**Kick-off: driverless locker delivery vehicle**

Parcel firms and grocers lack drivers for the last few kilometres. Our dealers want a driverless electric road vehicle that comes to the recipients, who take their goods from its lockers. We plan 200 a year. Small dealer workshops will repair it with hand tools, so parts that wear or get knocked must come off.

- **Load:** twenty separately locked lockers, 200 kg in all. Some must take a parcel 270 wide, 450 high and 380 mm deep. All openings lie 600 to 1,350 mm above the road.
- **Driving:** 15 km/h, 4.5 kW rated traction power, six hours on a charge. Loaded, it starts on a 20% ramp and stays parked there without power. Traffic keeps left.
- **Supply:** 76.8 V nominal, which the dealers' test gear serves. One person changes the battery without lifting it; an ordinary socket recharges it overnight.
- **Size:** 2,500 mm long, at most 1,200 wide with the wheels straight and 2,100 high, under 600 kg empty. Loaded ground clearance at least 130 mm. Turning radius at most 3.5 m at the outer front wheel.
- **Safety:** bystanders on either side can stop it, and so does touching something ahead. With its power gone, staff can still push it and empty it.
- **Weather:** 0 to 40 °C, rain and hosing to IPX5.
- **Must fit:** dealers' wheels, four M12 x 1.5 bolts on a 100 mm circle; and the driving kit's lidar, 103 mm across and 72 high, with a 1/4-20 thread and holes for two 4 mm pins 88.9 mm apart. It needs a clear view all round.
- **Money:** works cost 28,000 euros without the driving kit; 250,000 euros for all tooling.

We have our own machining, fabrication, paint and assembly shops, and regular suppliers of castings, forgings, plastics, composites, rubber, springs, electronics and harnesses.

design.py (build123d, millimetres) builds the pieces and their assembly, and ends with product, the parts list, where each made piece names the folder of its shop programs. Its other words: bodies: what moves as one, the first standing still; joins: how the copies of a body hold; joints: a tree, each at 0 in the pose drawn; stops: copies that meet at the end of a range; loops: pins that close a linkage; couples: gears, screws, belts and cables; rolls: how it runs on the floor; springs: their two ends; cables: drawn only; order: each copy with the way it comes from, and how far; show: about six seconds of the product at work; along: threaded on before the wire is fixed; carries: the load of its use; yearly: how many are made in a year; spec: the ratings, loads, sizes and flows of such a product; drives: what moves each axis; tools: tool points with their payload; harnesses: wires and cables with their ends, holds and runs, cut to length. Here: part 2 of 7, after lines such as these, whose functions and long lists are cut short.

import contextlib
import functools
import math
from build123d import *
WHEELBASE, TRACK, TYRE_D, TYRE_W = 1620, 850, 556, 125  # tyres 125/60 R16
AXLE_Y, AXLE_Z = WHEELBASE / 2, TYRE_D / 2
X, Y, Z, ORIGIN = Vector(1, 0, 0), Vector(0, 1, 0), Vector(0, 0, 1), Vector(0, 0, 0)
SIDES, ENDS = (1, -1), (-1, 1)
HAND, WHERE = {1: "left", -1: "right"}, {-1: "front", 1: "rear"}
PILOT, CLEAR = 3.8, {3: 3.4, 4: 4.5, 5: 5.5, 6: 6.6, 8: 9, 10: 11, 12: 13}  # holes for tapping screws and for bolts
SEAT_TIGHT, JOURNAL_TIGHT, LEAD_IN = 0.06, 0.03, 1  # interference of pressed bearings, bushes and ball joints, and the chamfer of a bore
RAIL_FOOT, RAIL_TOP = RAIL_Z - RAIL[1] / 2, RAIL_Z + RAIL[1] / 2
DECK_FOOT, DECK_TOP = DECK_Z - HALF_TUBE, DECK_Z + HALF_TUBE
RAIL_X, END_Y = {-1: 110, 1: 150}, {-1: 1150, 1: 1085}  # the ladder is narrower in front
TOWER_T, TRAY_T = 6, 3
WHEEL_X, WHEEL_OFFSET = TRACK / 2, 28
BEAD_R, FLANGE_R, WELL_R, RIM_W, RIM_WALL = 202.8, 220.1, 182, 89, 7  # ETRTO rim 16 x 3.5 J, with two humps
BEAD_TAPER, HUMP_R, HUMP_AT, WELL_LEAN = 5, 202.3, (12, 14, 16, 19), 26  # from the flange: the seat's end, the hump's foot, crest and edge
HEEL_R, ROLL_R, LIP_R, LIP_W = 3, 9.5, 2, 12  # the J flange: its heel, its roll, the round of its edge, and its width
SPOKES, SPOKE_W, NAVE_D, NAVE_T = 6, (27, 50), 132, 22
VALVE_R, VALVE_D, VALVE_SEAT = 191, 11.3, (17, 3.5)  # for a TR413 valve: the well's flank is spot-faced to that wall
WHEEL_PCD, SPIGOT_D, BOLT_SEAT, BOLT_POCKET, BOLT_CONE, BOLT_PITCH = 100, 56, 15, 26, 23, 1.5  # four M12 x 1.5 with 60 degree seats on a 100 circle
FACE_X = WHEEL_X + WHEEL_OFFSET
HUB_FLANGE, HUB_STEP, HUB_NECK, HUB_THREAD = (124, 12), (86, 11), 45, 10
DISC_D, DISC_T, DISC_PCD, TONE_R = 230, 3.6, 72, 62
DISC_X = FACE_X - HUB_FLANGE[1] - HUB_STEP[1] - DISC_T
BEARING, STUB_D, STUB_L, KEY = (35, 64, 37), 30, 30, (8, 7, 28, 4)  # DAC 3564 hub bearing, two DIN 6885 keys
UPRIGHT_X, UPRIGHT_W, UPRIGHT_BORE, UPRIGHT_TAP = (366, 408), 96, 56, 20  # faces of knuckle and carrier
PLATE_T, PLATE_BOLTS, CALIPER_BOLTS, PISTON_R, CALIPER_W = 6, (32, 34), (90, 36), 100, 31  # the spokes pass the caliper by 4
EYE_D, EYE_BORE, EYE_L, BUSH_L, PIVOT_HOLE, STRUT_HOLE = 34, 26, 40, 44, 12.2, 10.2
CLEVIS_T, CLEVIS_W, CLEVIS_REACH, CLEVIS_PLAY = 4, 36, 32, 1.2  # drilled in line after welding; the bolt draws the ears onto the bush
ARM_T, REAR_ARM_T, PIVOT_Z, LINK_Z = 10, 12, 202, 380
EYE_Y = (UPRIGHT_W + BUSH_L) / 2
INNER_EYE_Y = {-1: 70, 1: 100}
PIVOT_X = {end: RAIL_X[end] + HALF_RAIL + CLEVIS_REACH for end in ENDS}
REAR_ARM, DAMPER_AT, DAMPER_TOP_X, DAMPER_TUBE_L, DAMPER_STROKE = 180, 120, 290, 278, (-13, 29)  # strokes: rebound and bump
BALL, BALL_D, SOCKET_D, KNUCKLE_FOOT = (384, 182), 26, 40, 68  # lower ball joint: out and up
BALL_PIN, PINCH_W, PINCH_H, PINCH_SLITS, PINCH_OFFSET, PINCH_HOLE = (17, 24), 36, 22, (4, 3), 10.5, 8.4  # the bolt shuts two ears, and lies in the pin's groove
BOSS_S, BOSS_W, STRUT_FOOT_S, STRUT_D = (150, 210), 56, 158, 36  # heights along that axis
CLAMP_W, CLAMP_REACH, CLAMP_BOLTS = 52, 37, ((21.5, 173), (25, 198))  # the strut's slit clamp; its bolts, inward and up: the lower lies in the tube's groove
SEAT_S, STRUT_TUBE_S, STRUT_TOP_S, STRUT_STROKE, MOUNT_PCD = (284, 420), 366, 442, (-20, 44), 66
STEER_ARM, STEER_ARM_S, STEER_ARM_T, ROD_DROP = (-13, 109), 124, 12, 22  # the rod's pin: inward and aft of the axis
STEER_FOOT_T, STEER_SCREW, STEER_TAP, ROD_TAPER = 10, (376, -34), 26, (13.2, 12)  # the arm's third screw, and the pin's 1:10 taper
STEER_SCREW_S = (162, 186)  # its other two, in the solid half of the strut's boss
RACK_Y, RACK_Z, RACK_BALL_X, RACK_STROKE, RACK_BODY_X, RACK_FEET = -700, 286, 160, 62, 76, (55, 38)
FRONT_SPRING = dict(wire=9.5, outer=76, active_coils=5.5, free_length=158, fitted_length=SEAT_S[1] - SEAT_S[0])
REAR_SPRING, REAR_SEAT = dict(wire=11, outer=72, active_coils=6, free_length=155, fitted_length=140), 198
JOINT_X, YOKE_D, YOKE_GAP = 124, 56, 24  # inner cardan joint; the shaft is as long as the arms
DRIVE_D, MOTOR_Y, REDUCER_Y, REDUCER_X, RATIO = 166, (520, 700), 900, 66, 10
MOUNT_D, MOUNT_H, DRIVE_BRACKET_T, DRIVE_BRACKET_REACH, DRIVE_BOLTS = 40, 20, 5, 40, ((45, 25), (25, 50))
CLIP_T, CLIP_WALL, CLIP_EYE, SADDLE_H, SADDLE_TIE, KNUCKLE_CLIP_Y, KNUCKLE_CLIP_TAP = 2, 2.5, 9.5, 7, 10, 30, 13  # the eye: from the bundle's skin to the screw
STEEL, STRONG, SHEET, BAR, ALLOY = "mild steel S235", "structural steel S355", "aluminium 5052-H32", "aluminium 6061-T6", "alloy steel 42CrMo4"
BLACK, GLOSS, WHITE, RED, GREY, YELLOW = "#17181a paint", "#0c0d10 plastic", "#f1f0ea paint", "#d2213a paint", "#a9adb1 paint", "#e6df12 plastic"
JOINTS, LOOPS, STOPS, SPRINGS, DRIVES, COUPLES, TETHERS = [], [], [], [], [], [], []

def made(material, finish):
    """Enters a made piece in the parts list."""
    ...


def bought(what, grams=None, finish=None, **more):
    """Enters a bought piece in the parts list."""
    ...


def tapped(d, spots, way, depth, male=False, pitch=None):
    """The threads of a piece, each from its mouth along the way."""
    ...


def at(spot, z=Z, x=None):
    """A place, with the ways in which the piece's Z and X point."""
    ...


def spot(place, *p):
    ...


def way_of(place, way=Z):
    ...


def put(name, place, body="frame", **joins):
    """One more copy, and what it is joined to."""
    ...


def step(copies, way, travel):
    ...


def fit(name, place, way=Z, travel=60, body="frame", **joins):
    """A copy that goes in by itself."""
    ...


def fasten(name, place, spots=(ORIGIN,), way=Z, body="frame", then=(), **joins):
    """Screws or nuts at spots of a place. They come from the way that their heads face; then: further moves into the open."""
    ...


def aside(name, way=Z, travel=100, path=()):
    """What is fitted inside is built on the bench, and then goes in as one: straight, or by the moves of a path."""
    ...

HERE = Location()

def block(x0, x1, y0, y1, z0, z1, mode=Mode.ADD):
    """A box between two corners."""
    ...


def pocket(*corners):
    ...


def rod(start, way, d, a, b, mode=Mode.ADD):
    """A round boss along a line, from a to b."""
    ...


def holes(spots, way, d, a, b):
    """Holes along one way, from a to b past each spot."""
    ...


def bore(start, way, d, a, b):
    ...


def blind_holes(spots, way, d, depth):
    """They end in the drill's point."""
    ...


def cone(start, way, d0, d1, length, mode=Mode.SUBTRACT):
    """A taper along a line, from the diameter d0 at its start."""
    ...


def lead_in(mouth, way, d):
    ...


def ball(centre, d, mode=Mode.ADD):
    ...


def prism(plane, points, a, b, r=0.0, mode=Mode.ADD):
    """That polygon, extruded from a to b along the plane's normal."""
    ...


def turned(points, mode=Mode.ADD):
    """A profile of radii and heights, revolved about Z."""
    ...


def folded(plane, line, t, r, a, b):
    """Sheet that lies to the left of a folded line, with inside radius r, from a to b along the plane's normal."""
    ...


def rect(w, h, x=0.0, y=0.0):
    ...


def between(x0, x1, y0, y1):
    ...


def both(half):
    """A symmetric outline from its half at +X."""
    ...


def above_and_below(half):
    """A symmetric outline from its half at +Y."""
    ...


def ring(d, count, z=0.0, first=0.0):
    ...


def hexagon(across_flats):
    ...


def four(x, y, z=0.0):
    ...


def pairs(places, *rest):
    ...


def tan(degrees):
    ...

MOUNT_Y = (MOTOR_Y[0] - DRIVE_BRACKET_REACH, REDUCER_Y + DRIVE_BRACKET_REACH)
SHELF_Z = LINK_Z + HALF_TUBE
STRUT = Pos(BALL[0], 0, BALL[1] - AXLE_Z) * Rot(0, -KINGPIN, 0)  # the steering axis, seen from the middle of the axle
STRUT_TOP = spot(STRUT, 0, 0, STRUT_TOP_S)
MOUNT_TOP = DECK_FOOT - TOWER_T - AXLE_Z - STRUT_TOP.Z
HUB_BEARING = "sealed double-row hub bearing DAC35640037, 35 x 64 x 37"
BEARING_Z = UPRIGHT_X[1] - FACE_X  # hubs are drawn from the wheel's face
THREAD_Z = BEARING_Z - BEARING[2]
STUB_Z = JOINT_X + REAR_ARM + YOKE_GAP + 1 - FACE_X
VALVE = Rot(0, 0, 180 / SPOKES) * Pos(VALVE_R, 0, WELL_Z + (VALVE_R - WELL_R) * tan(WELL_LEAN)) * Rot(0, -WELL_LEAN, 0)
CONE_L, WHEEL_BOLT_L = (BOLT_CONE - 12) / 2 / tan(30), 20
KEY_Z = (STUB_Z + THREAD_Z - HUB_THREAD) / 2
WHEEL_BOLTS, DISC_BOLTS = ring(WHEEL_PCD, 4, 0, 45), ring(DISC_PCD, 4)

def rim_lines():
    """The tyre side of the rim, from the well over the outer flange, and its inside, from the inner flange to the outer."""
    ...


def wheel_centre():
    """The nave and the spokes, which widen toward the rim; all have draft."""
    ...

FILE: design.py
@made("aluminium A356", "#26272a paint")
def make_wheel():
    (tyre_side, inside), lip = rim_lines(), RIM_W / 2 + LIP_W
    with BuildPart() as part:
        turned([(FLANGE_R + 1, lip), (FLANGE_R + 1, -lip), *inside])
        wheel_centre()
        turned(above_and_below([*tyre_side, (FLANGE_R - 3, lip), (FLANGE_R + 5, lip + 5)]), Mode.SUBTRACT)
        bore(ORIGIN, Z, NAVE_D - 4, 0, WHEEL_OFFSET)
        bore(ORIGIN, Z, SPIGOT_D, 0, TYRE_W)
        holes(WHEEL_BOLTS, Z, CLEAR[12], 0, TYRE_W)
        holes(WHEEL_BOLTS, Z, BOLT_POCKET, WHEEL_OFFSET + BOLT_SEAT, TYRE_W)
        for x, y, _ in WHEEL_BOLTS:
            cone((x, y, WHEEL_OFFSET + BOLT_SEAT), -Z, BOLT_CONE, 12, CONE_L)
        bore(VALVE.position, way_of(VALVE), VALVE_D, -2, 12)
        bore(VALVE.position, way_of(VALVE), *VALVE_SEAT, 30)
    return part.part


@bought("wheel bolt M12 x 1.5 x 20 with 60 degree cone seat, 17 across flats, class 10.9", 55, "blackened steel", threads=tapped(12, [Z * -CONE_L], -Z, WHEEL_BOLT_L, True, BOLT_PITCH))
def make_wheel_bolt():
    tip = -CONE_L - WHEEL_BOLT_L
    with BuildPart() as part:
        turned([(0, tip), (5, tip), (6, tip + 1), (6, -CONE_L), (BOLT_CONE / 2, 0), (BOLT_CONE / 2, 2), (0, 2)])
        prism(Plane.XY, hexagon(17), 2, 12)
    return part.part


@bought("snap-in tubeless tyre valve TR413 with cap, for an 11.3 mm hole", 10, "black rubber", material="rubber EPDM")
def make_tyre_valve():
    r, wall = VALVE_D / 2 + 0.5, VALVE_SEAT[1]
    with BuildPart() as part:
        turned([(0, -4), (9, -4, 2), (9, 0), (r, 0), (r, wall), (r + 0.8, wall + 0.5), (r + 0.8, wall + 2), (3.5, 22), (4.5, 22), (4.5, 32, 1), (0, 32)])
    return part.part


@bought("tubeless tyre 125/60 R16", 4200, "#1d1d1f rubber", material="rubber NR")
def make_tyre():
    half, r, bead = TYRE_W / 2, TYRE_D / 2, RIM_W / 2
    grooves = [p for z in (30, 11) for p in ((r, z + 3), (r - 5, z + 2), (r - 5, z - 2), (r, z - 3))]
    with BuildPart() as part:
        turned(above_and_below([(r - 12, half - 14, 18), (FLANGE_R + 20, half - 6, 30), (FLANGE_R, bead - 12), (BEAD_R - HUMP_AT[0] * tan(BEAD_TAPER), bead - HUMP_AT[0]), (BEAD_R, bead, 2 * HEEL_R), (FLANGE_R + 1, bead, ROLL_R + 1), (FLANGE_R + 1, bead + LIP_W - 1), (FLANGE_R + 20, half + 1.5, 30), (r, half - 6, 22), *grooves]))
        add([Rot(0, 0, 10 * k) * Solid.make_box(10, 5, 22, Plane((r - 6, -2.5, z))) for k in range(36) for z in (36, -58)], mode=Mode.SUBTRACT)  # shoulder slots
    return part.part


@bought("push-in wheel centre cap 56 mm with steel spring ring", 20, "chrome", material="ABS")
def make_centre_cap():
    with BuildPart() as part:
        turned([(0, 0), (25, 0), (25, -9), (SPIGOT_D / 2, -9), (SPIGOT_D / 2, 0), (30, 0), (29, 2), (14, 4), (0, 4)])
    return part.part


def hub_profile(end):
    """Spigot, flange, disc seat, journal and thread; at the rear a stub for the drive shaft follows."""
    seat, r, spigot, stub, last = -HUB_FLANGE[1] - HUB_STEP[1], BEARING[0] / 2, SPIGOT_D / 2 - 0.05, STUB_D / 2 - 0.02, THREAD_Z - HUB_THREAD
    journal = r + JOURNAL_TIGHT / 2
    tail = [(0, last)] if end < 0 else [(stub, last), (stub, STUB_Z + 1), (stub - 1, STUB_Z), (0, STUB_Z)]
    return [(0, 10), (spigot - 1, 10), (spigot, 9), (spigot, 0), (HUB_FLANGE[0] / 2, 0), (HUB_FLANGE[0] / 2, -HUB_FLANGE[1]), (HUB_STEP[0] / 2, -HUB_FLANGE[1]), (HUB_STEP[0] / 2, seat), (spigot - 0.1, seat), (spigot - 0.1, seat - DISC_T), (HUB_NECK / 2, seat - DISC_T - 5), (HUB_NECK / 2, BEARING_Z), (journal, BEARING_Z), (journal, THREAD_Z + 2), (r, THREAD_Z), (r, last + 1), (r - 1, last), *tail]


def hub(end):
    turned(hub_profile(end))
    for spots, d in ((WHEEL_BOLTS, 12), (DISC_BOLTS, 8)):
        holes(spots, -Z, d, 0, HUB_FLANGE[1] + HUB_STEP[1])


@made(ALLOY, "blackened steel")
def make_front_hub():
    with BuildPart() as part:
        hub(-1)
    return part.part


@made(ALLOY, "blackened steel")
def make_rear_hub():
    with BuildPart() as part:
        hub(1)
        for side in SIDES:
            prism(Plane.YZ, rect(KEY[0], KEY[2], 0, KEY_Z), side * (STUB_D / 2 - KEY[3]), side * STUB_D, KEY[0] / 2, Mode.SUBTRACT)
    return part.part


@bought("parallel key DIN 6885 A 8 x 7 x 28, C45", 10, "steel")
def make_key():
    with BuildPart() as part:
        prism(Plane.YZ, rect(KEY[0], KEY[2]), STUB_D / 2 - KEY[3], STUB_D / 2 - KEY[3] + KEY[1], KEY[0] / 2)
    return part.part


@bought(HUB_BEARING, 290, "steel")
def make_bearing_outer():
    with BuildPart() as part:
        turned(between(24.1, BEARING[1] / 2, -BEARING[2], 0))
    return part.part


@bought(HUB_BEARING, 170, "steel")
def make_bearing_inner():
    with BuildPart() as part:
        turned(between(BEARING[0] / 2, 24, -BEARING[2], 0))
    return part.part


@bought("self-locking shaft nut M35 x 1.5", 55, "zinc steel", threads=tapped(35, [ORIGIN], Z, 8, pitch=1.5))
def make_hub_nut():
    with BuildPart() as part:
        turned([(17.5, 0), (22, 0), (26, 2), (26, 8), (17.5, 8)])
        holes(ring(53, 4), Z, 6, 0, 8)
    return part.part


@made("stainless steel 420", "stainless steel")
def make_brake_disc():
    with BuildPart() as part:
        turned(between(SPIGOT_D / 2, DISC_D / 2, 0, DISC_T))
        holes(DISC_BOLTS, Z, 8.4, 0, DISC_T)
        holes(ring(2 * TONE_R, 24), Z, 8, 0, DISC_T)  # read by the wheel speed sensor
    return part.part


CALIPER_SPOTS = [(CALIPER_BOLTS[0], s * CALIPER_BOLTS[1], 0) for s in ENDS]


@made(STEEL, "zinc steel")
def make_caliper_plate():
    """Keeps the bearing in its seat, and carries the caliper and the speed sensor."""
    tip = CALIPER_BOLTS[0] + 14
    with BuildPart() as part:
        prism(Plane.XY, above_and_below([(-TONE_R - 16, 14, 8), (-42, 49, 8), (tip, 49, 8), (tip, 22, 3), (PISTON_R - 23, 22, 12)]), 0, PLATE_T)
        bore(ORIGIN, Z, UPRIGHT_BORE, 0, PLATE_T)
        holes(four(*PLATE_BOLTS) + CALIPER_SPOTS, Z, CLEAR[8], 0, PLATE_T)
        bore(X * -TONE_R, Z, 12, 0, PLATE_T)
    return part.part


@bought("hydraulic brake caliper with pads, 34 mm piston", 1100, "#c8231c paint", threads=tapped(8, CALIPER_SPOTS, Z, 11))
def make_caliper():
    slot = DISC_X - UPRIGHT_X[1] - PLATE_T
    with BuildPart() as part:
        prism(Plane.XY, above_and_below([(78, 50, 8), (118, 54, 14), (138, 22, 30)]), 0, CALIPER_W)
        chamfer(part.edges().group_by(Axis.Z)[-1], 4)
        rod(X * PISTON_R, Z, 40, -24, 0)
        bore(ORIGIN, Z, DISC_D + 4, slot - 0.4, slot + DISC_T + 0.4)
        holes(CALIPER_SPOTS, Z, 8, 0, 11)
    return part.part


@bought("Hall wheel speed sensor M12 x 1, 12 V", 30, "stainless steel", threads=tapped(12, [Z * -10], Z, 20, True, 1))
def make_speed_sensor():
    with BuildPart() as part:
        rod(ORIGIN, Z, 12, -16, DISC_X - UPRIGHT_X[1] - 1.5)
        prism(Plane.XY, hexagon(17), -4, 0)
    return part.part


UPRIGHT_SCREWS = [(UPRIGHT_X[1], y, z) for y, z, _ in four(*PLATE_BOLTS)]


def bearing_seat():
    bore(ORIGIN, X, UPRIGHT_BORE, UPRIGHT_X[0], UPRIGHT_X[1])
    bore(ORIGIN, X, BEARING[1] - SEAT_TIGHT, UPRIGHT_X[1] - BEARING[2], UPRIGHT_X[1])
    lead_in(X * UPRIGHT_X[1], -X, BEARING[1] - SEAT_TIGHT)
    holes(UPRIGHT_SCREWS, -X, 8, 0, UPRIGHT_TAP)


def build_hub(corner, side, end, upright, body, wheel):
    """Bearing, hub, disc and caliper go onto a knuckle or carrier. The caliper stands behind the axle."""
    out, axis = X * side, lambda x: corner * at(X * x, X, Y * side)
    step([put("Bearing outer", axis(UPRIGHT_X[1]), body, press=upright), inner := put("Bearing inner", axis(UPRIGHT_X[1]), wheel)], out, 50)
    plate = axis(UPRIGHT_X[1])
    fit("Caliper plate", plate, out, body=body)
    fasten("Button screw M8x20", plate, four(*PLATE_BOLTS, PLATE_T), body=body)
    with aside(f"{wheel} hub", out, 100):
        shaft = fit(f"{WHERE[end].title()} hub", axis(FACE_X), body=wheel, press=inner)
        fit("Brake disc", axis(DISC_X), -out, 120, wheel)
        fasten("Button screw M8x20", axis(DISC_X), DISC_BOLTS, -Z, wheel)
    fit("Hub nut", axis(FACE_X + THREAD_Z) * Rot(180, 0, 0), -out, 50, wheel)
    for s in SIDES * (end > 0):
        fit("Key", axis(FACE_X + KEY_Z) * at(ORIGIN, Z, X * s), Y * s, 12, wheel, press=shaft)
    fit("Caliper", plate * Pos(0, 0, PLATE_T), Y, 70, body)
    fasten("Cap screw M8x16", plate, CALIPER_SPOTS, -Z, body)
    fit("Speed sensor", plate * Pos(-TONE_R, 0, 0), -out, 25, body)
    joint(wheel, "hinge", body, wheel, spot(corner, WHEEL_X, 0, 0), X)


def fit_wheels():
    for end in ENDS:
        for side in SIDES:
            body, place = f"{WHERE[end]} {HAND[side]} wheel", corner_of(side, end) * at(X * WHEEL_X, X, Y * side) * Rot(0, 0, 90)
            with aside(body, X * side, 160):
                wheel = fit("Wheel", place, body=body)
                fit("Tyre valve", place * VALVE, -way_of(place * VALVE), 30, body, press=wheel)
                fit("Tyre", place, X * side, 140, body, press=wheel)  # its air holds the beads on their seats
            fasten("Wheel bolt", place * Pos(0, 0, WHEEL_OFFSET + BOLT_SEAT), WHEEL_BOLTS, body=body)
            fit("Centre cap", place * Pos(0, 0, WHEEL_OFFSET + NAVE_T), X * side, 20, body, press=wheel)


# ================================================================ suspension, drawn at its unladen height
# The springs give 45 N/mm at a front and 48 at a rear wheel: the payload takes 11 of the 45 mm of bump travel, and laden the stops are met at 2 g.
PIVOT_BUSH = "sealed suspension pivot bush 12 x 26 x 44"
BALL_JOINT = "press-in suspension ball joint, 26 mm ball, grooved 17 mm pin for a pinch bolt"
STRUT_UNIT = "MacPherson damper strut with grooved 36 mm foot for a pinch clamp, spring seat and bump stops, 64 mm stroke"
TOP_MOUNT = "strut top mount with spherical bearing and spring cap"
DAMPER_UNIT = "coil-over damper with eyes, spring seats and bump stops, 42 mm stroke"
FRONT_ARM = math.hypot(BALL[0] - PIVOT_X[-1], BALL[1] - PIVOT_Z)
JIG_HOLES = [(40, INNER_EYE_Y[-1], 0), (40, -INNER_EYE_Y[-1], 0), (175, 0, 0)]
DAMPER_FOOT = Vector(PIVOT_X[1] + DAMPER_AT, 0, PIVOT_Z + REAR_ARM_T / 2 + CLEVIS_REACH - AXLE_Z)
DAMPER_HEAD = Vector(DAMPER_TOP_X, 0, DECK_FOOT - CLEVIS_REACH - AXLE_Z)
DAMPER_L = (DAMPER_HEAD - DAMPER_FOOT).length


def corner_of(side, end):
    """The middle of an axle, with X pointing to that side's wheel."""
    return at((0, end * AXLE_Y, AXLE_Z), Z, X * side)


def joint(name, kind, on, moves, centre, axis, span=None, **more):
    JOINTS.append({"name": name, "type": kind, "on": on, "moves": moves, "at": list(Vector(centre)), "axis": list(axis), **({"range": span} if span else {}), **more})


def loop(a, b, centre, axis=None):
    LOOPS.append({"between": [a, b], "at": list(centre), **({"axis": list(axis)} if axis else {"type": "ball", "axis": list(Z)})})


def tether(*ends, d=2):
    TETHERS.append({"d": d, "finish": "black plastic", "through": [[body, list(point), list(way)] for body, point, way in ends]})


def stops(name, values, a, b):
    STOPS.extend({"joint": name, "at": v, "between": [a, b]} for v in values)


@made(STRONG, BLACK)
def make_arm_eye():
    r, half = (EYE_BORE - SEAT_TIGHT) / 2, EYE_L / 2
    with BuildPart() as part:
        turned(above_and_below([(r, half - 0.5), (r + 0.5, half), (EYE_D / 2, half)]))
    return part.part


@made(STRONG, BLACK)
def make_front_arm():
    root, y = EYE_D / 2, INNER_EYE_Y[-1]
    with BuildPart() as part:
        prism(Plane.XY, above_and_below([(150, 0, 10), (45, y - 15, 20), (root, y - 15), (root, y + 15), (50, y + 15, 30), (FRONT_ARM - 30, 31, 60), (FRONT_ARM + 31, 31, 30)]), -ARM_T / 2, ARM_T / 2)
        bore(X * FRONT_ARM, Z, SOCKET_D - SEAT_TIGHT, -ARM_T, ARM_T)
        holes(JIG_HOLES, Z, 8, -ARM_T, ARM_T)
    return part.part


@made(STRONG, BLACK)
def make_rear_arm():
    root, tip, y = EYE_D / 2, REAR_ARM - EYE_D / 2, INNER_EYE_Y[1]
    with BuildPart() as part:
        prism(Plane.XY, above_and_below([(92, 35, 20), (40, y - 15, 10), (root, y - 15), (root, y + 15), (50, y + 15, 30), (DAMPER_AT + 24, EYE_Y + 32, 10), (tip, EYE_Y + 15), (tip, EYE_Y - 15), (DAMPER_AT + 24, EYE_Y - 32, 10)]), -REAR_ARM_T / 2, REAR_ARM_T / 2)
    return part.part


@made(STRONG, BLACK)
def make_upper_link():
    with BuildPart() as part:
        block(EYE_D / 2, REAR_ARM - EYE_D / 2, -15, 15, -ARM_T / 2, ARM_T / 2)
    return part.part


@bought(PIVOT_BUSH, 45, "blackened steel")
def make_bush_shell():
    with BuildPart() as part:
        turned(above_and_below([(9.05, EYE_L / 2), (EYE_BORE / 2, EYE_L / 2)]))
    return part.part


@bought(PIVOT_BUSH, 50, "zinc steel")
def make_bush_sleeve():
    with BuildPart() as part:
        turned(above_and_below([(6.05, BUSH_L / 2), (12, BUSH_L / 2), (12, EYE_L / 2 + 0.1), (9, EYE_L / 2 + 0.1)]))
    return part.part


@bought(BALL_JOINT, 170, "zinc steel")
def make_ball_socket():
    r = SOCKET_D / 2
    with BuildPart() as part:
        turned([(0, -18), (r - 4, -18), (r + 3, -9), (r + 3, -ARM_T / 2), (r, -ARM_T / 2), (r, 5), (r - 1, 6), (0, 6)])
        ball(ORIGIN, BALL_D + 0.1, Mode.SUBTRACT)
    return part.part


PIN_SEAT, PIN_MOUTH = AXLE_Z - KNUCKLE_FOOT - BALL[1], Vector(BALL[0], 0, -KNUCKLE_FOOT)
PINCH_BOLT = PIN_MOUTH + (PINCH_OFFSET, 0, (PINCH_H - PINCH_SLITS[1]) / 2)


@bought(BALL_JOINT, 120, "steel")
def make_ball_pin():
    r, tip = BALL_PIN[0] / 2 - 0.015, PIN_SEAT + BALL_PIN[1] - 1
    with BuildPart() as part:
        ball(ORIGIN, BALL_D)
        turned([(0, 0), (7, 0), (7, 14), (11, PIN_SEAT - 3), (11, PIN_SEAT), (r, PIN_SEAT), (r, tip - LEAD_IN), (r - LEAD_IN, tip), (0, tip)])
        with Locations(Z * (PIN_SEAT + PINCH_BOLT.Z - PIN_MOUTH.Z)):
            Torus(PINCH_OFFSET, PINCH_HOLE / 2, mode=Mode.SUBTRACT)
    return part.part


BACK, FRONT = UPRIGHT_X
BOSS = [spot(STRUT, x, 0, s) for x, s in ((BOSS_W / 2, BOSS_S[1]), (-CLAMP_REACH, BOSS_S[1]), (-CLAMP_REACH, BOSS_S[0]))]
KNUCKLE_LINE = [(BACK, -KNUCKLE_FOOT, 4), (FRONT, -KNUCKLE_FOOT, 4), (FRONT, 52, 4), (BACK + 12, 68, 12), *[(p.X, p.Z, 4) for p in BOSS], (BACK, 38, 12)]
STRUT_BOLTS = [spot(STRUT, -x, 0, s) for x, s in CLAMP_BOLTS]
STEER_HOLES = [Vector(STEER_SCREW[0], 0, STEER_SCREW[1]), *(spot(STRUT, BOSS_W / 4, 0, s) for s in STEER_SCREW_S)]
STEER_SCREWS = {s: [p + Y * (s * UPRIGHT_W / 2) for p in STEER_HOLES] for s in SIDES}
KNUCKLE_CLIPS = {s: spot(STRUT, BOSS_W / 4, s * KNUCKLE_CLIP_Y, BOSS_S[1]) for s in SIDES}
PINCH_TOP = PINCH_H - KNUCKLE_FOOT
CARRIER_PIVOTS = LOW, HIGH = [Vector(PIVOT_X[1] + REAR_ARM, 0, z - AXLE_Z) for z in (PIVOT_Z, LINK_Z)]
CARRIER_LINE = [(BACK, LOW.Z - 16, 15), (LOW.X + 16, LOW.Z - 16, 12), (FRONT, -50, 10), (FRONT, 50, 10), (HIGH.X + 16, HIGH.Z + 16, 12), (BACK, HIGH.Z + 16, 15)]


@made(BAR, "aluminium")
def make_knuckle():
    """Two bolts at 20 kN shut the ears round the strut: 4 kN close its play, and the rest grips it against a couple of 4 kN."""
    boss = Plane(STRUT * Plane.XZ.location)
    with BuildPart() as part:
        prism(Plane.XZ, KNUCKLE_LINE, -UPRIGHT_W / 2, UPRIGHT_W / 2)
        bearing_seat()
        bore(STRUT.position, way_of(STRUT), STRUT_D, STRUT_FOOT_S, BOSS_S[1])
        holes(STRUT_BOLTS, Y, STRUT_HOLE, -UPRIGHT_W, UPRIGHT_W)
        lead_in(spot(STRUT, 0, 0, BOSS_S[1]), -way_of(STRUT), STRUT_D)
        prism(boss, between(-2 * CLAMP_REACH, 0, STRUT_FOOT_S, BOSS_S[1] + 10), -PINCH_SLITS[0] / 2, PINCH_SLITS[0] / 2, mode=Mode.SUBTRACT)
        prism(boss, between(-2 * CLAMP_REACH, 0, STRUT_FOOT_S, STRUT_FOOT_S + PINCH_SLITS[1]), -UPRIGHT_W, UPRIGHT_W, mode=Mode.SUBTRACT)  # frees the ears, and drains the bore
        blind_holes(KNUCKLE_CLIPS.values(), -way_of(STRUT), 5, KNUCKLE_CLIP_TAP)
        for s, mouths in STEER_SCREWS.items():
            holes(mouths, Y * -s, 10, 0, STEER_TAP)
            prism(boss, between(-2 * CLAMP_REACH, 0, STRUT_FOOT_S, BOSS_S[1] + 10), s * CLAMP_W / 2, s * UPRIGHT_W, 6, Mode.SUBTRACT)
            prism(Plane.XZ, between(BALL[0], FRONT + 10, -KNUCKLE_FOOT - 10, PINCH_TOP), s * PINCH_W / 2, s * UPRIGHT_W, 6, Mode.SUBTRACT)
        bore(PIN_MOUTH, Z, BALL_PIN[0], 0, BALL_PIN[1])
        lead_in(PIN_MOUTH, Z, BALL_PIN[0])
        pocket(BALL[0], FRONT, -PINCH_SLITS[0] / 2, PINCH_SLITS[0] / 2, -KNUCKLE_FOOT, PINCH_TOP)
        pocket(BALL[0], FRONT, -UPRIGHT_W, UPRIGHT_W, PINCH_TOP - PINCH_SLITS[1], PINCH_TOP)
        bore(PINCH_BOLT, Y, PINCH_HOLE, -PINCH_W, PINCH_W)
    return part.part


@made(BAR, "aluminium")
def make_hub_carrier():
    with BuildPart() as part:
        prism(Plane.XZ, CARRIER_LINE, -UPRIGHT_W / 2, UPRIGHT_W / 2)
        bearing_seat()
        holes(CARRIER_PIVOTS, Y, PIVOT_HOLE, -UPRIGHT_W, UPRIGHT_W)
    return part.part


def damper_bore(top, stroke):
    """The rod's guide, and the cylinder whose ends stop the piston."""
    bore(ORIGIN, Z, 16.1, top - 10, top)
    bore(ORIGIN, Z, 28.1, top - 22 - stroke[1] + stroke[0], top - 10)


def piston_rod(top, stroke, head):
    rod(ORIGIN, Z, 28, top - 22 + stroke[0], top - 10 + stroke[0])
    rod(ORIGIN, Z, 16, top - 22 + stroke[0], head)


def spring_seat(z, spring, way):
    rod(ORIGIN, Z, spring["outer"] + 2, z - 4 * way, z)
    rod(ORIGIN, Z, spring["outer"] - 2 * spring["wire"] - 2, z, z + 4 * way)


def coil(spring):
    with BuildPart() as part:
        turned(between(spring["outer"] / 2 - spring["wire"], spring["outer"] / 2, 0, spring["fitted_length"]))
    return part.part


@bought(STRUT_UNIT, 1500, BLACK)
def make_strut_tube():
    with BuildPart() as part:
        rod(ORIGIN, Z, STRUT_D - 0.06, STRUT_FOOT_S, STRUT_TUBE_S)
        chamfer(part.edges().sort_by(Axis.Z)[0], LEAD_IN)
        spring_seat(SEAT_S[0], FRONT_SPRING, 1)
        damper_bore(STRUT_TUBE_S, STRUT_STROKE)
        with Locations(Z * CLAMP_BOLTS[0][1]):
            Torus(CLAMP_BOLTS[0][0], STRUT_HOLE / 2, mode=Mode.SUBTRACT)
    return part.part


@bought(STRUT_UNIT, 190, "chrome", threads=tapped(12, [Z * (SEAT_S[1] - 4)], Z, 14, True, 1.25))
def make_strut_rod():
    with BuildPart() as part:
        piston_rod(STRUT_TUBE_S, STRUT_STROKE, SEAT_S[1] - 4)
        rod(ORIGIN, Z, 12, SEAT_S[1] - 4, SEAT_S[1] + 10)
    return part.part


@bought(TOP_MOUNT, 250, "zinc steel", threads=tapped(12, [Z * (SEAT_S[1] - 4)], Z, 16, pitch=1.25))
def make_spring_cap():
    with BuildPart() as part:
        spring_seat(SEAT_S[1], FRONT_SPRING, -1)
        rod(ORIGIN, Z, 18, SEAT_S[1], STRUT_TOP_S)
        ball(Z * STRUT_TOP_S, BALL_D)
        bore(ORIGIN, Z, 12, SEAT_S[1] - 4, SEAT_S[1] + 12)
    return part.part


@bought(TOP_MOUNT, 400, "zinc steel", threads=tapped(8, ring(MOUNT_PCD, 3, MOUNT_TOP), -Z, 10))
def make_top_mount():
    with BuildPart() as part:
        turned([(0, -6), (20, -6), (24, MOUNT_TOP - 10), (43, MOUNT_TOP - 10), (43, MOUNT_TOP), (0, MOUNT_TOP)])
        ball(ORIGIN, BALL_D + 0.1, Mode.SUBTRACT)
        holes(ring(MOUNT_PCD, 3), Z, 8, 0, MOUNT_TOP)
    return part.part


@made("spring steel", BLACK)
def make_front_spring():
    return coil(FRONT_SPRING)


@made("spring steel", BLACK)
def make_rear_spring():
    return coil(REAR_SPRING)


def damper_eye(z):
    rod(Z * z, Y, 30, -15, 15)
    rod(Z * z, Y, 22, -BUSH_L / 2, BUSH_L / 2)
    bore(Z * z, Y, 12.1, -BUSH_L, BUSH_L)


@bought(DAMPER_UNIT, 1100, BLACK)
def make_damper_tube():
    with BuildPart() as part:
        turned([(0, 0), (9, 0), (9, 22), (18, 32), (18, DAMPER_TUBE_L), (0, DAMPER_TUBE_L)])
        spring_seat(REAR_SEAT, REAR_SPRING, 1)
        damper_bore(DAMPER_TUBE_L, DAMPER_STROKE)
        damper_eye(0)
    return part.part


@bought(DAMPER_UNIT, 420, "chrome")
def make_damper_rod():
    with BuildPart() as part:
        piston_rod(DAMPER_TUBE_L, DAMPER_STROKE, DAMPER_L)
        rod(Z * (REAR_SEAT + REAR_SPRING["fitted_length"]), Z, 40, 5, 10)
        damper_eye(DAMPER_L)
    return part.part


@bought("slotted clip-on coil-over spring retainer, 16 mm rod", 60, "aluminium")
def make_spring_retainer():
    with BuildPart() as part:
        turned(between(8, REAR_SPRING["outer"] / 2 + 1, 0, 5))
        pocket(0, 40, -8, 8, 0, 5)
    return part.part


def build_arm(name, place, body, eyes, clevis=None):
    """An arm with its welded eyes and pressed bushes; eyes are (along, across, the body that the sleeve is bolted to)."""
    arm = fit(name, place, body=body)
    seats = [place * at((x, y, 0), Y) for x, y, _ in eyes]
    tubes = [fit("Arm eye", seat, way_of(place, X if x else -X), 40, body, weld=arm) for seat, (x, _, _) in zip(seats, eyes)]
    if clevis:
        fit("Clevis", place * Pos(clevis), body=body, weld=arm)
    for seat, tube, (_, _, other) in zip(seats, tubes, eyes):
        step([put("Bush shell", seat, body, press=tube), put("Bush sleeve", seat, other)], Y, 50)
    return arm


def pivot_bolt(centre, way, body="frame", grip=BUSH_L + CLEVIS_PLAY + 2 * CLEVIS_T, bolt="Bolt M12x70", then=()):
    fasten(bolt, Pos(centre), [way * (grip / 2)], way, body)
    fasten("Nut M12", Pos(centre), [way * (-grip / 2)], -way, body, then)

def build_front_corner(side):
    corner, tag = corner_of(side, -1), f"front {HAND[side]}"
    arm, upright, top = f"{tag} arm", f"{tag} knuckle", f"{tag} strut rod"
    strut, pivot = corner * STRUT, Vector(PIVOT_X[-1], 0, PIVOT_Z - AXLE_Z)
    up, toward = way_of(strut), (STRUT.position - pivot).normalized()
    arm_place = corner * at(pivot, toward.cross(Y), toward)
    with aside(f"{tag} corner", X * side, 400):
        knuckle = fit("Knuckle", corner, body=upright)
        build_hub(corner, side, -1, knuckle, upright, f"{tag} wheel")
        for name, s in (("Tie saddle", -side), ("Hose clip", side)):  # for the speed sensor's cable ahead of the strut, and the brake hose behind it
            place = corner * at(KNUCKLE_CLIPS[s], way_of(STRUT), way_of(STRUT, X * s))
            fit(name, place, up, 40, upright)
            fasten("Button screw M5x10", place, [Z * CLIP_T], body=upright)
        with aside(arm, -Z, 40):
            plate = build_arm("Front arm", arm_place, arm, [(0, s * INNER_EYE_Y[-1], "frame") for s in ENDS])
            step([put("Ball socket", arm_place * Pos(FRONT_ARM, 0, 0), arm, press=plate), put("Ball pin", Pos(strut.position), upright, clamp=knuckle)], -way_of(arm_place), 70)
        for name, way in (("Cap screw M8x50", Y * -side), ("Nut M8", Y * side)):
            fasten(name, corner, [PINCH_BOLT + way * (PINCH_W / 2)], way, upright)
        with aside(f"{tag} strut", up, 70):
            tube, piston = step([put("Strut tube", strut, upright), put("Strut rod", strut, top)], up, 0)
            spring = fit("Front spring", strut * Pos(0, 0, SEAT_S[0]), up, 160, upright)
            step([put("Spring cap", strut, top), put("Top mount", corner * Pos(STRUT_TOP))], up, 30)
        for name, way in (("Bolt M10x70", Y * -side), ("Nut M10", Y * side)):
            fasten(name, corner, [p + way * (CLAMP_W / 2) for p in STRUT_BOLTS], way, upright)
    fasten("Cap screw M8x16", corner * Pos(STRUT_TOP), ring(MOUNT_PCD, 3, MOUNT_TOP + TOWER_T))
    for s in ENDS:
        pivot_bolt(spot(corner, pivot) + Y * (s * INNER_EYE_Y[-1]), Y * s)
    joint(f"{tag} steering pivot", "ball", "frame", top, spot(corner, STRUT_TOP), up, {"tilt": [-6, 6], "lean": [-6, 6], "turn": [-46, 46]})
    joint(f"{tag} suspension", "slide", top, upright, spot(strut, 0, 0, STRUT_TUBE_S), up, list(STRUT_STROKE))
    joint(arm, "hinge", "frame", arm, spot(corner, pivot), Y * -side, [-15, 15])
    loop(arm, upright, strut.position)
    stops(f"{tag} suspension", STRUT_STROKE, tube, piston)
    SPRINGS.append({"copy": spring, "from": [upright, list(spot(strut, 0, 0, SEAT_S[0]))], "to": [top, list(spot(strut, 0, 0, SEAT_S[1]))]})


def build_rear_corner(side):
    corner, tag = corner_of(side, 1), f"rear {HAND[side]}"
    arm, link, upright, lower, upper = (f"{tag} {part}" for part in ("arm", "link", "carrier", "damper", "damper rod"))
    arm_place, link_place = (corner * Pos(PIVOT_X[1], y, z - AXLE_Z) for y, z in ((0, PIVOT_Z), (side * EYE_Y, LINK_Z)))
    damper = corner * Pos(0, -side * EYE_Y, 0) * at(DAMPER_FOOT, DAMPER_HEAD - DAMPER_FOOT)
    arm_tip, link_tip, head = spot(arm_place, REAR_ARM, 0, 0), spot(link_place, REAR_ARM, 0, 0), spot(damper, 0, 0, DAMPER_L)
    with aside(f"{tag} corner", X * side, 400):
        build_hub(corner, side, 1, fit("Hub carrier", corner, body=upright), upright, f"{tag} wheel")
        with aside(arm, -Z, 60):
            build_arm("Rear arm", arm_place, arm, [(0, s * INNER_EYE_Y[1], "frame") for s in ENDS] + [(REAR_ARM, s * EYE_Y, upright) for s in ENDS], (DAMPER_AT, -side * EYE_Y, REAR_ARM_T / 2))
        pivot_bolt(arm_tip, Y, upright, UPRIGHT_W + 2 * BUSH_L, "Bolt M12x200")
        with aside(link, Z, 60):
            build_arm("Upper link", link_place, link, [(0, 0, "frame"), (REAR_ARM, 0, upright)])
        pivot_bolt(link_tip - Y * (UPRIGHT_W / 2), Y, upright, UPRIGHT_W + BUSH_L, "Bolt M12x160")
        with aside(lower, way_of(damper), 60):
            tube, piston = step([put("Damper tube", damper, lower), put("Damper rod", damper, upper)], Z, 0)
            spring = fit("Rear spring", damper * Pos(0, 0, REAR_SEAT), way_of(damper), 260, lower)
            fit("Spring retainer", damper * Pos(0, 0, REAR_SEAT + REAR_SPRING["fitted_length"]), -way_of(damper, X), 90, upper, clamp=piston)  # the spring holds it against the rod's collar
        pivot_bolt(damper.position, -Y, arm)
    for s in ENDS:
        pivot_bolt(arm_place.position + Y * (s * INNER_EYE_Y[1]), Y * s)
    pivot_bolt(link_place.position, Y, then=[X * (side * 70), Z * 80, X * (side * 250)])
    pivot_bolt(head, -Y)
    joint(arm, "hinge", "frame", arm, arm_place.position, Y * -side, [-18, 18])
    joint(upright, "hinge", arm, upright, arm_tip, Y * side, [-18, 18])
    joint(link, "hinge", "frame", link, link_place.position, Y * -side, [-18, 18])
    joint(f"{tag} damper eye", "hinge", "frame", upper, head, Y, [-5, 5])
    joint(f"{tag} suspension", "slide", upper, lower, spot(damper, 0, 0, DAMPER_TUBE_L), way_of(damper), list(DAMPER_STROKE))
    loop(link, upright, link_tip, Y)
    loop(lower, arm, damper.position, Y)
    stops(f"{tag} suspension", DAMPER_STROKE, tube, piston)
    SPRINGS.append({"copy": spring, "from": [lower, list(spot(damper, 0, 0, REAR_SEAT))], "to": [upper, list(spot(damper, 0, 0, REAR_SEAT + REAR_SPRING["fitted_length"]))]})


# ================================================================ steering
# Full stroke turns the inner wheel 40 and the outer 33 degrees: a turning radius of 3 m. The inner rod then keeps a lever
# of 54 mm (47 at full rebound), so 100 N m on each pivot asks 1.9 kN straight ahead and 2.9 kN on lock, of 4 kN at peak.
# The rod pulls between an arm's screws, the lowest of which takes 0.7 of its force. Toe changes under 0.05 degrees from empty to laden.
STEERING_GEAR = "electric steering rack with tie rods: 12 V 400 W motor, 18:1 worm, absolute pinion sensor, CAN drive"
ROD_BALL_D = 20


def rod_ends(side):
    """The centres of a tie rod's inner and outer ball."""
    return Vector(side * RACK_BALL_X, RACK_Y, RACK_Z), spot(corner_of(side, -1) * STRUT, STEER_ARM[0], side * STEER_ARM[1], STEER_ARM_S - ROD_DROP)


def steering_arm():
    root, (x, y), half = UPRIGHT_W / 2 + STEER_FOOT_T, STEER_ARM, BOSS_W / 2
    prism(Plane.XY, [(half - 2, root), (x + 14, y + 16, 14), (x - 16, y + 16, 14), (x - 16, root)], STEER_ARM_S, STEER_ARM_S + STEER_ARM_T)
    cone((x, y, STEER_ARM_S), Z, *ROD_TAPER, STEER_ARM_T)


@made(STRONG, "zinc steel")
def make_steering_foot():
    """Welded to a steering arm; it spans the knuckle from the strut's boss to below the axle, and leaves the clamp's bolts free."""
    (x, z), top, shoulder = STEER_SCREW, STEER_SCREW_S[1] + 14, STEER_ARM_S + 2 * STEER_ARM_T
    head = [spot(STRUT, u, 0, s) for u, s in ((BOSS_W / 2, top), (0, top), (0, shoulder), (-CLAMP_REACH, shoulder), (-CLAMP_REACH, STEER_ARM_S - STEER_ARM_T))]
    with BuildPart() as part:
        prism(Plane.XZ, [(x - 14, z - 14), (x + 13, z - 14), (x + 13, 50), *[(p.X, p.Z) for p in head]], -STEER_FOOT_T / 2, STEER_FOOT_T / 2, 10)
        holes(STEER_HOLES, Y, STRUT_HOLE, -STEER_FOOT_T, STEER_FOOT_T)
    return part.part


@made(STRONG, "zinc steel")
def make_left_steering_arm():
    with BuildPart() as part:
        steering_arm()
    return part.part


@made(STRONG, "zinc steel")
def make_right_steering_arm():
    with BuildPart() as part:
        steering_arm()
        mirror(part.part, about=Plane.XZ, mode=Mode.REPLACE)
    return part.part


RACK_SOLE = RAIL_TOP + TRAY_T - RACK_Z


@bought(STEERING_GEAR, 2600, "aluminium", threads=tapped(8, four(*RACK_FEET, RACK_SOLE), Z, 16))
def make_rack_housing():
    with BuildPart() as part:
        rod(ORIGIN, X, 52, -RACK_BODY_X, RACK_BODY_X)
        for side in SIDES:
            prism(Plane.YZ, both([(RACK_FEET[1] + 11, RACK_SOLE), (RACK_FEET[1] + 11, RACK_SOLE + 20), (18, 0)]), side * (RACK_FEET[0] - 12), side * (RACK_FEET[0] + 12))
        rod((20, -20, 0), Z, 44, -24, 45)  # pinion tower
        rod((20, -20, 0), Z, 104, 45, 85)  # worm wheel case
        rod((20, -20, 0), Z, 50, 85, 100)  # angle sensor
        rod((0, -76, 65), X, 44, -30, 62)  # worm
        bore(ORIGIN, X, 24.1, -RACK_BODY_X, RACK_BODY_X)
        holes(four(*RACK_FEET, RACK_SOLE), Z, 8, 0, 16)
    return part.part


@bought(STEERING_GEAR, 2400, BLACK)
def make_steering_motor():
    with BuildPart() as part:
        turned([(0, 0), (22, 0), (22, 6), (38, 10), (38, 105, 6), (0, 105)])
        block(30, 52, -26, 26, 30, 100)  # its drive, with the sockets
    return part.part


@bought(STEERING_GEAR, 50, "black rubber", material="rubber EPDM")
def make_rack_bellows():
    folds = [(26 + 6 * (k % 2), 7 * k) for k in range(13)]
    with BuildPart() as part:
        turned(folds + [(r - 2, z) for r, z in reversed(folds)])
    return part.part


@bought(STEERING_GEAR, 1200, "steel")
def make_rack_bar():
    with BuildPart() as part:
        rod(ORIGIN, X, 24, -RACK_BALL_X, RACK_BALL_X)
        for side in SIDES:
            rod(ORIGIN, X * side, 32, RACK_BODY_X + RACK_STROKE + 2, RACK_BALL_X + 4)  # the sockets are the end stops
            ball(X * (side * RACK_BALL_X), ROD_BALL_D + 0.1, Mode.SUBTRACT)
    return part.part


@bought(STEERING_GEAR, 330, "zinc steel")
def make_tie_rod():
    inner, outer = rod_ends(1)
    length = (outer - inner).length
    with BuildPart() as part:
        ball(ORIGIN, ROD_BALL_D)
        rod(ORIGIN, X, 12, 0, length - 60)
        prism(Plane.YZ, hexagon(19), length - 68, length - 60)  # toe lock nut
        rod(ORIGIN, X, 17, length - 60, length - 12)
        rod(X * length, Z, 32, -14, 4)
        ball(X * length, ROD_BALL_D + 0.1, Mode.SUBTRACT)
    return part.part


@bought(STEERING_GEAR, 60, "steel", threads=tapped(10, [Z * (ROD_DROP + STEER_ARM_T - 1)], Z, 15, True))
def make_rod_pin():
    r, short = ROD_TAPER[0] / 2, STEER_ARM_T - 1
    with BuildPart() as part:
        ball(ORIGIN, ROD_BALL_D)
        turned([(0, 0), (5, 0), (5, 12), (r, ROD_DROP - 2), (r, ROD_DROP), (r - short / 20, ROD_DROP + short), (5, ROD_DROP + short), (5, ROD_DROP + short + 15), (0, ROD_DROP + short + 15)])
    return part.part


def build_steering():
    rack = Pos(0, RACK_Y, RACK_Z)
    unit = [put("Rack housing", rack), put("Rack bar", rack, "rack"), put("Steering motor", rack * at((-30, -76, 65), -X, Z))]
    for side in SIDES:
        (inner, outer), tag = rod_ends(side), f"front {HAND[side]}"
        along, up = (outer - inner).normalized(), way_of(corner_of(side, -1) * STRUT)
        unit += [put("Rack bellows", rack * at(X * (side * RACK_BODY_X), X * side)), put("Tie rod", at(inner, up - along * up.dot(along), along), f"{tag} tie rod"), put("Rod pin", at(outer, up), f"{tag} knuckle")]
        joint(f"{tag} tie rod", "ball", "rack", f"{tag} tie rod", inner, along, {"tilt": [-22, 22], "lean": [-22, 22], "turn": [-10, 10]})
        loop(f"{tag} tie rod", f"{tag} knuckle", outer)
    step(unit, X, 800)
    fasten("Cap screw M8x16", rack, four(*RACK_FEET, RACK_SOLE - TRAY_T), -Z)
    for side in SIDES:
        build_front_corner(side)
    for side in SIDES:
        corner, body = corner_of(side, -1), f"front {HAND[side]} knuckle"
        strut = corner * STRUT
        with aside(f"{HAND[side]} steering arm", path=[way_of(strut) * 110, Y * 120, X * (side * 250)]):
            foot = fit("Steering foot", corner * Pos(0, side * (UPRIGHT_W + STEER_FOOT_T) / 2, 0), body=body)
            fit(f"{HAND[side].title()} steering arm", strut, Y, body=body, weld=foot)
        fasten("Bolt M10x30", corner, [p + Y * (side * STEER_FOOT_T) for p in STEER_SCREWS[side]], Y * side, body, then=[Y * 120, X * (side * 250)])
        fasten("Nut M10", strut, [(STEER_ARM[0], side * STEER_ARM[1], STEER_ARM_S + STEER_ARM_T)], Z, body)
    joint("steering", "slide", "frame", "rack", rack.position, X, [-RACK_STROKE, RACK_STROKE])
    DRIVES.append({"joint": "steering", "by": unit[:2], "rated": 2500, "peak": 4000, "speed": 100})


# ================================================================ drive: one motor, a planetary reducer with differential, two cardan shafts
# Laden to 740 kg, a 20% slope asks 40 N m of the parking brake. Its coil takes 4 A at 12 V, so that it outlasts the traction supply.
MOTOR = "PM traction motor 72 V 4.5 kW, 30 N m rated, 65 N m peak, with resolver, earth lead, and a spring-applied 60 N m parking brake (12 V, 4 A) with hand release yoke and lift switch"
REDUCER = "planetary reducer 10:1 with bevel differential, oil bath, two keyed outputs"
CARDAN = "telescopic double cardan shaft, 170 to 190 mm between joints, 400 N m, 30 mm bores with two keyways and set screws"
DRIVE_SCREWS = [(s * x, 0, z) for x, z in DRIVE_BOLTS for s in SIDES]
FLANGE_SCREWS = [(x, 0, z) for x, z, _ in four(70, 50)]
MOTOR_L, REDUCER_FROM, REDUCER_TO = MOTOR_Y[1] - MOTOR_Y[0], MOTOR_Y[1] - AXLE_Y, REDUCER_Y - AXLE_Y
RELEASE_EYE, SHELF_STUD = Vector(96, 0, 70), Vector(212, 645, SHELF_Z)


@bought(MOTOR, 14000, "aluminium", threads=tapped(8, DRIVE_SCREWS, Y, 16) + tapped(8, [(x, MOTOR_L, z) for x, _, z in FLANGE_SCREWS], -Y, 12))
def make_motor_stator():
    with BuildPart() as part:
        rod(ORIGIN, Y, DRIVE_D - 16, 0, MOTOR_L)
        for y in range(0, MOTOR_L, 19):
            rod(ORIGIN, Y, DRIVE_D, y, y + 9)  # cooling ribs
        block(60, 104, 30, 150, -10, 40)  # terminal box
        for y in (0, 19):
            prism(Plane(Y * y, x_dir=RELEASE_EYE, z_dir=Y), between(60, RELEASE_EYE.length + 9, -9, 9), 1, 8, 6)
        prism(Plane.XZ, rect(DRIVE_D + 2, DRIVE_D + 2), -MOTOR_L, 12 - MOTOR_L, 30)
        holes(FLANGE_SCREWS, Y, 8, MOTOR_L - 12, MOTOR_L)
        bore(ORIGIN, Y, 91, 40, MOTOR_L - 20)
        bore(ORIGIN, Y, 25.1, 20, MOTOR_L)
        holes(DRIVE_SCREWS, Y, 8, 0, 16)
    return part.part


@bought(MOTOR, 6000, "steel")
def make_motor_rotor():
    with BuildPart() as part:
        rod(ORIGIN, Y, 90, 40.2, MOTOR_L - 20.2)
        rod(ORIGIN, Y, 25, 21, MOTOR_L + 40)
    return part.part


@bought(REDUCER, 7000, "aluminium", threads=tapped(8, [(x, REDUCER_TO, z) for x, _, z in DRIVE_SCREWS], -Y, 16))
def make_reducer_case():
    with BuildPart() as part:
        prism(Plane.YZ, between(-70, REDUCER_TO, -76, 76), 8 - REDUCER_X, REDUCER_X - 8, 16)
        prism(Plane.XZ, rect(DRIVE_D + 2, DRIVE_D + 2), -REDUCER_FROM, -REDUCER_FROM - 9, 30)
        holes(FLANGE_SCREWS, Y, CLEAR[8], REDUCER_FROM, 0)
        rod(ORIGIN, Y, 140, REDUCER_FROM, -50)  # planetary stage
        rod(ORIGIN, X, 84, -REDUCER_X, REDUCER_X)  # output bearings and lip seals
        rod((0, 20, 0), Z, 12, 76, 90)  # breather
        bore(ORIGIN, X, STUB_D + 0.1, -REDUCER_X, REDUCER_X)
        bore(ORIGIN, X, 81, -30.1, 30.1)
        bore(ORIGIN, Y, 40.1, REDUCER_FROM, 0)
        holes(DRIVE_SCREWS, Y, 8, REDUCER_TO - 16, REDUCER_TO)
    return part.part


@bought(REDUCER, 500, "steel")
def make_sun_shaft():
    with BuildPart() as part:
        rod(ORIGIN, Y, 40, REDUCER_FROM + 1, -40.1)
        bore(ORIGIN, Y, 25, REDUCER_FROM, REDUCER_FROM + 42)
    return part.part


@bought(REDUCER, 1450, "steel")
def make_differential():
    with BuildPart() as part:
        rod(ORIGIN, X, 80, -30, 30)
        bore(ORIGIN, X, 56.1, -20.1, 20.1)
        bore(ORIGIN, X, STUB_D + 0.1, -30, 30)
    return part.part


@bought(REDUCER, 800, "steel")
def make_reducer_output():
    tip = JOINT_X - YOKE_GAP - 1
    with BuildPart() as part:
        rod(ORIGIN, Z, 56, 0.15, 20)
        rod(ORIGIN, Z, STUB_D - 0.04, 20, tip)
        block(-STUB_D / 2 - 3, STUB_D / 2 + 3, -KEY[0] / 2, KEY[0] / 2, tip - KEY[2], tip)
    return part.part


def fork(z, way, pin):
    """The two ears of a cardan yoke, which reach from their hub along way to the cross at z."""
    plane = Plane(Z * z, x_dir=Z * way, z_dir=pin)
    for s in ENDS:
        prism(plane, above_and_below([(-YOKE_GAP - 6, 12), (12, 12, 11.5)]), s * 18, s * 25)
    bore(Z * z, pin, 14.06, -30, 30)


@bought(CARDAN, 480, "blackened steel")
def make_cardan_yoke():
    with BuildPart() as part:
        rod(ORIGIN, Z, YOKE_D, YOKE_GAP, YOKE_GAP + STUB_L + 3)
        fork(0, -1, X)
        bore(ORIGIN, Z, STUB_D, YOKE_GAP + 1, 2 * YOKE_D)
        pocket(-STUB_D / 2 - 3.3, STUB_D / 2 + 3.3, -KEY[0] / 2, KEY[0] / 2, YOKE_GAP + 1, 2 * YOKE_D)
    return part.part


@bought(CARDAN, 130, "steel")
def make_cardan_cross():
    with BuildPart() as part:
        Box(20, 20, 20)
        for pin in (X, Y):
            rod(ORIGIN, pin, 18, -17.95, 17.95)
            rod(ORIGIN, pin, 14, -25, 25)
    return part.part


@bought(CARDAN, 1000, "blackened steel")
def make_cardan_shaft():
    with BuildPart() as part:
        turned([(r, REAR_ARM / 2 + z) for r, z in above_and_below([(0, REAR_ARM / 2 - YOKE_GAP), (YOKE_D / 2, REAR_ARM / 2 - YOKE_GAP), (YOKE_D / 2, REAR_ARM / 2 - YOKE_GAP - 8), (15, REAR_ARM / 2 - YOKE_GAP - 18)])])
        fork(0, -1, Y)
        fork(REAR_ARM, 1, Y)
    return part.part


@made(STEEL, BLACK)
def make_drive_bracket():
    sole, half = RAIL_TOP + MOUNT_H - AXLE_Z, RAIL_X[1] + 20
    with BuildPart() as part:
        folded(Plane.YZ, [(0, 66), (0, sole), (DRIVE_BRACKET_REACH + 18, sole)], DRIVE_BRACKET_T, DRIVE_BRACKET_T, -half, half)
        prism(Plane.XZ, both([(half, sole), (half, 20, 8), (50, 66, 12)]), -100, 0, mode=Mode.INTERSECT)
        holes(DRIVE_SCREWS, Y, CLEAR[8], 0, DRIVE_BRACKET_T)
        holes(pairs([RAIL_X[1]], DRIVE_BRACKET_REACH, sole), Z, CLEAR[8], 0, DRIVE_BRACKET_T)
    return part.part


@bought("rubber-metal mount 40 x 20, M8 stud and M8 thread", 80, "#222222 paint", threads=tapped(8, [ORIGIN], -Z, 14, True) + tapped(8, [Z * MOUNT_H], -Z, 12))
def make_drive_mount():
    with BuildPart() as part:
        rod(ORIGIN, Z, MOUNT_D, 0, MOUNT_H)
        rod(ORIGIN, Z, 8, -14, 0)
        bore(ORIGIN, Z, 8, MOUNT_H - 12, MOUNT_H)
    return part.part


def build_drive():
    motor = Pos(0, MOTOR_Y[0], AXLE_Z)
    shaft = lambda side, x, out=1: at((side * x, AXLE_Y, AXLE_Z), X * (side * out), Y)
    feet = [(side * RAIL_X[1], y, RAIL_TOP) for side in SIDES for y in MOUNT_Y]
    brackets = [at((0, y, AXLE_Z), Z, X * end) for end, y in zip(ENDS, (MOTOR_Y[0], REDUCER_Y))]
    fasten("Drive mount", HERE, feet)
    for place in brackets:
        fit("Drive bracket", place, Z, 15)
    fasten("Cap screw M8x16", Pos(0, 0, MOUNT_H + DRIVE_BRACKET_T), feet)
    with aside("drive unit", -Z, 220):
        axle = Pos(0, AXLE_Y, AXLE_Z)
        _, sun, cage, *outputs = step([put("Reducer case", axle), put("Sun shaft", axle, "rotor"), put("Differential", axle, "differential"), *[put("Reducer output", shaft(side, 0), f"{HAND[side]} output") for side in SIDES]], Z, 0)
        stator, rotor = step([put("Motor stator", motor), put("Motor rotor", motor, "rotor", press=sun)], -Y, 60)
        fasten("Cap screw M8x20", axle * Pos(0, REDUCER_FROM + 9, 0), FLANGE_SCREWS, Y)
    for place in brackets:
        fasten("Cap screw M8x20", place * Pos(0, DRIVE_BRACKET_T, 0), DRIVE_SCREWS, Y)
    joint("drive", "hinge", "frame", "differential", axle.position, X)
    for side in SIDES:
        output, inner, middle, outer = (f"{HAND[side]} {part}" for part in ("output", "inner cross", "drive shaft", "outer cross"))
        near, far, wheel = shaft(side, JOINT_X), shaft(side, JOINT_X + REAR_ARM), f"rear {HAND[side]} wheel"
        step([put("Cardan yoke", shaft(side, JOINT_X, -1), output), put("Cardan cross", near, inner), put("Cardan shaft", near, middle), put("Cardan cross", far, outer), put("Cardan yoke", far, wheel)], X * side, 60)
        joint(output, "hinge", "differential", output, shaft(side, 25).position, X)
        joint(inner, "hinge", output, inner, near.position, Y, [-20, 20])
        joint(middle, "hinge", inner, middle, near.position, Z, [-20, 20])
        joint(outer, "hinge", middle, outer, far.position, Z, [-20, 20])
        loop(outer, wheel, far.position, Y)
    DRIVES.append({"joint": "drive", "by": [stator, rotor], "rated": 285, "peak": 615, "speed": 860, "brake": True})
    joint("motor", "hinge", "frame", "rotor", motor.position, Y)
    COUPLES.append({"follows": "motor", "drive": "drive", "ratio": RATIO, "between": [sun, cage], "unit": True})
    COUPLES.append({"follows": "right output", "drive": "left output", "ratio": -1, "between": outputs[::-1], "unit": True})
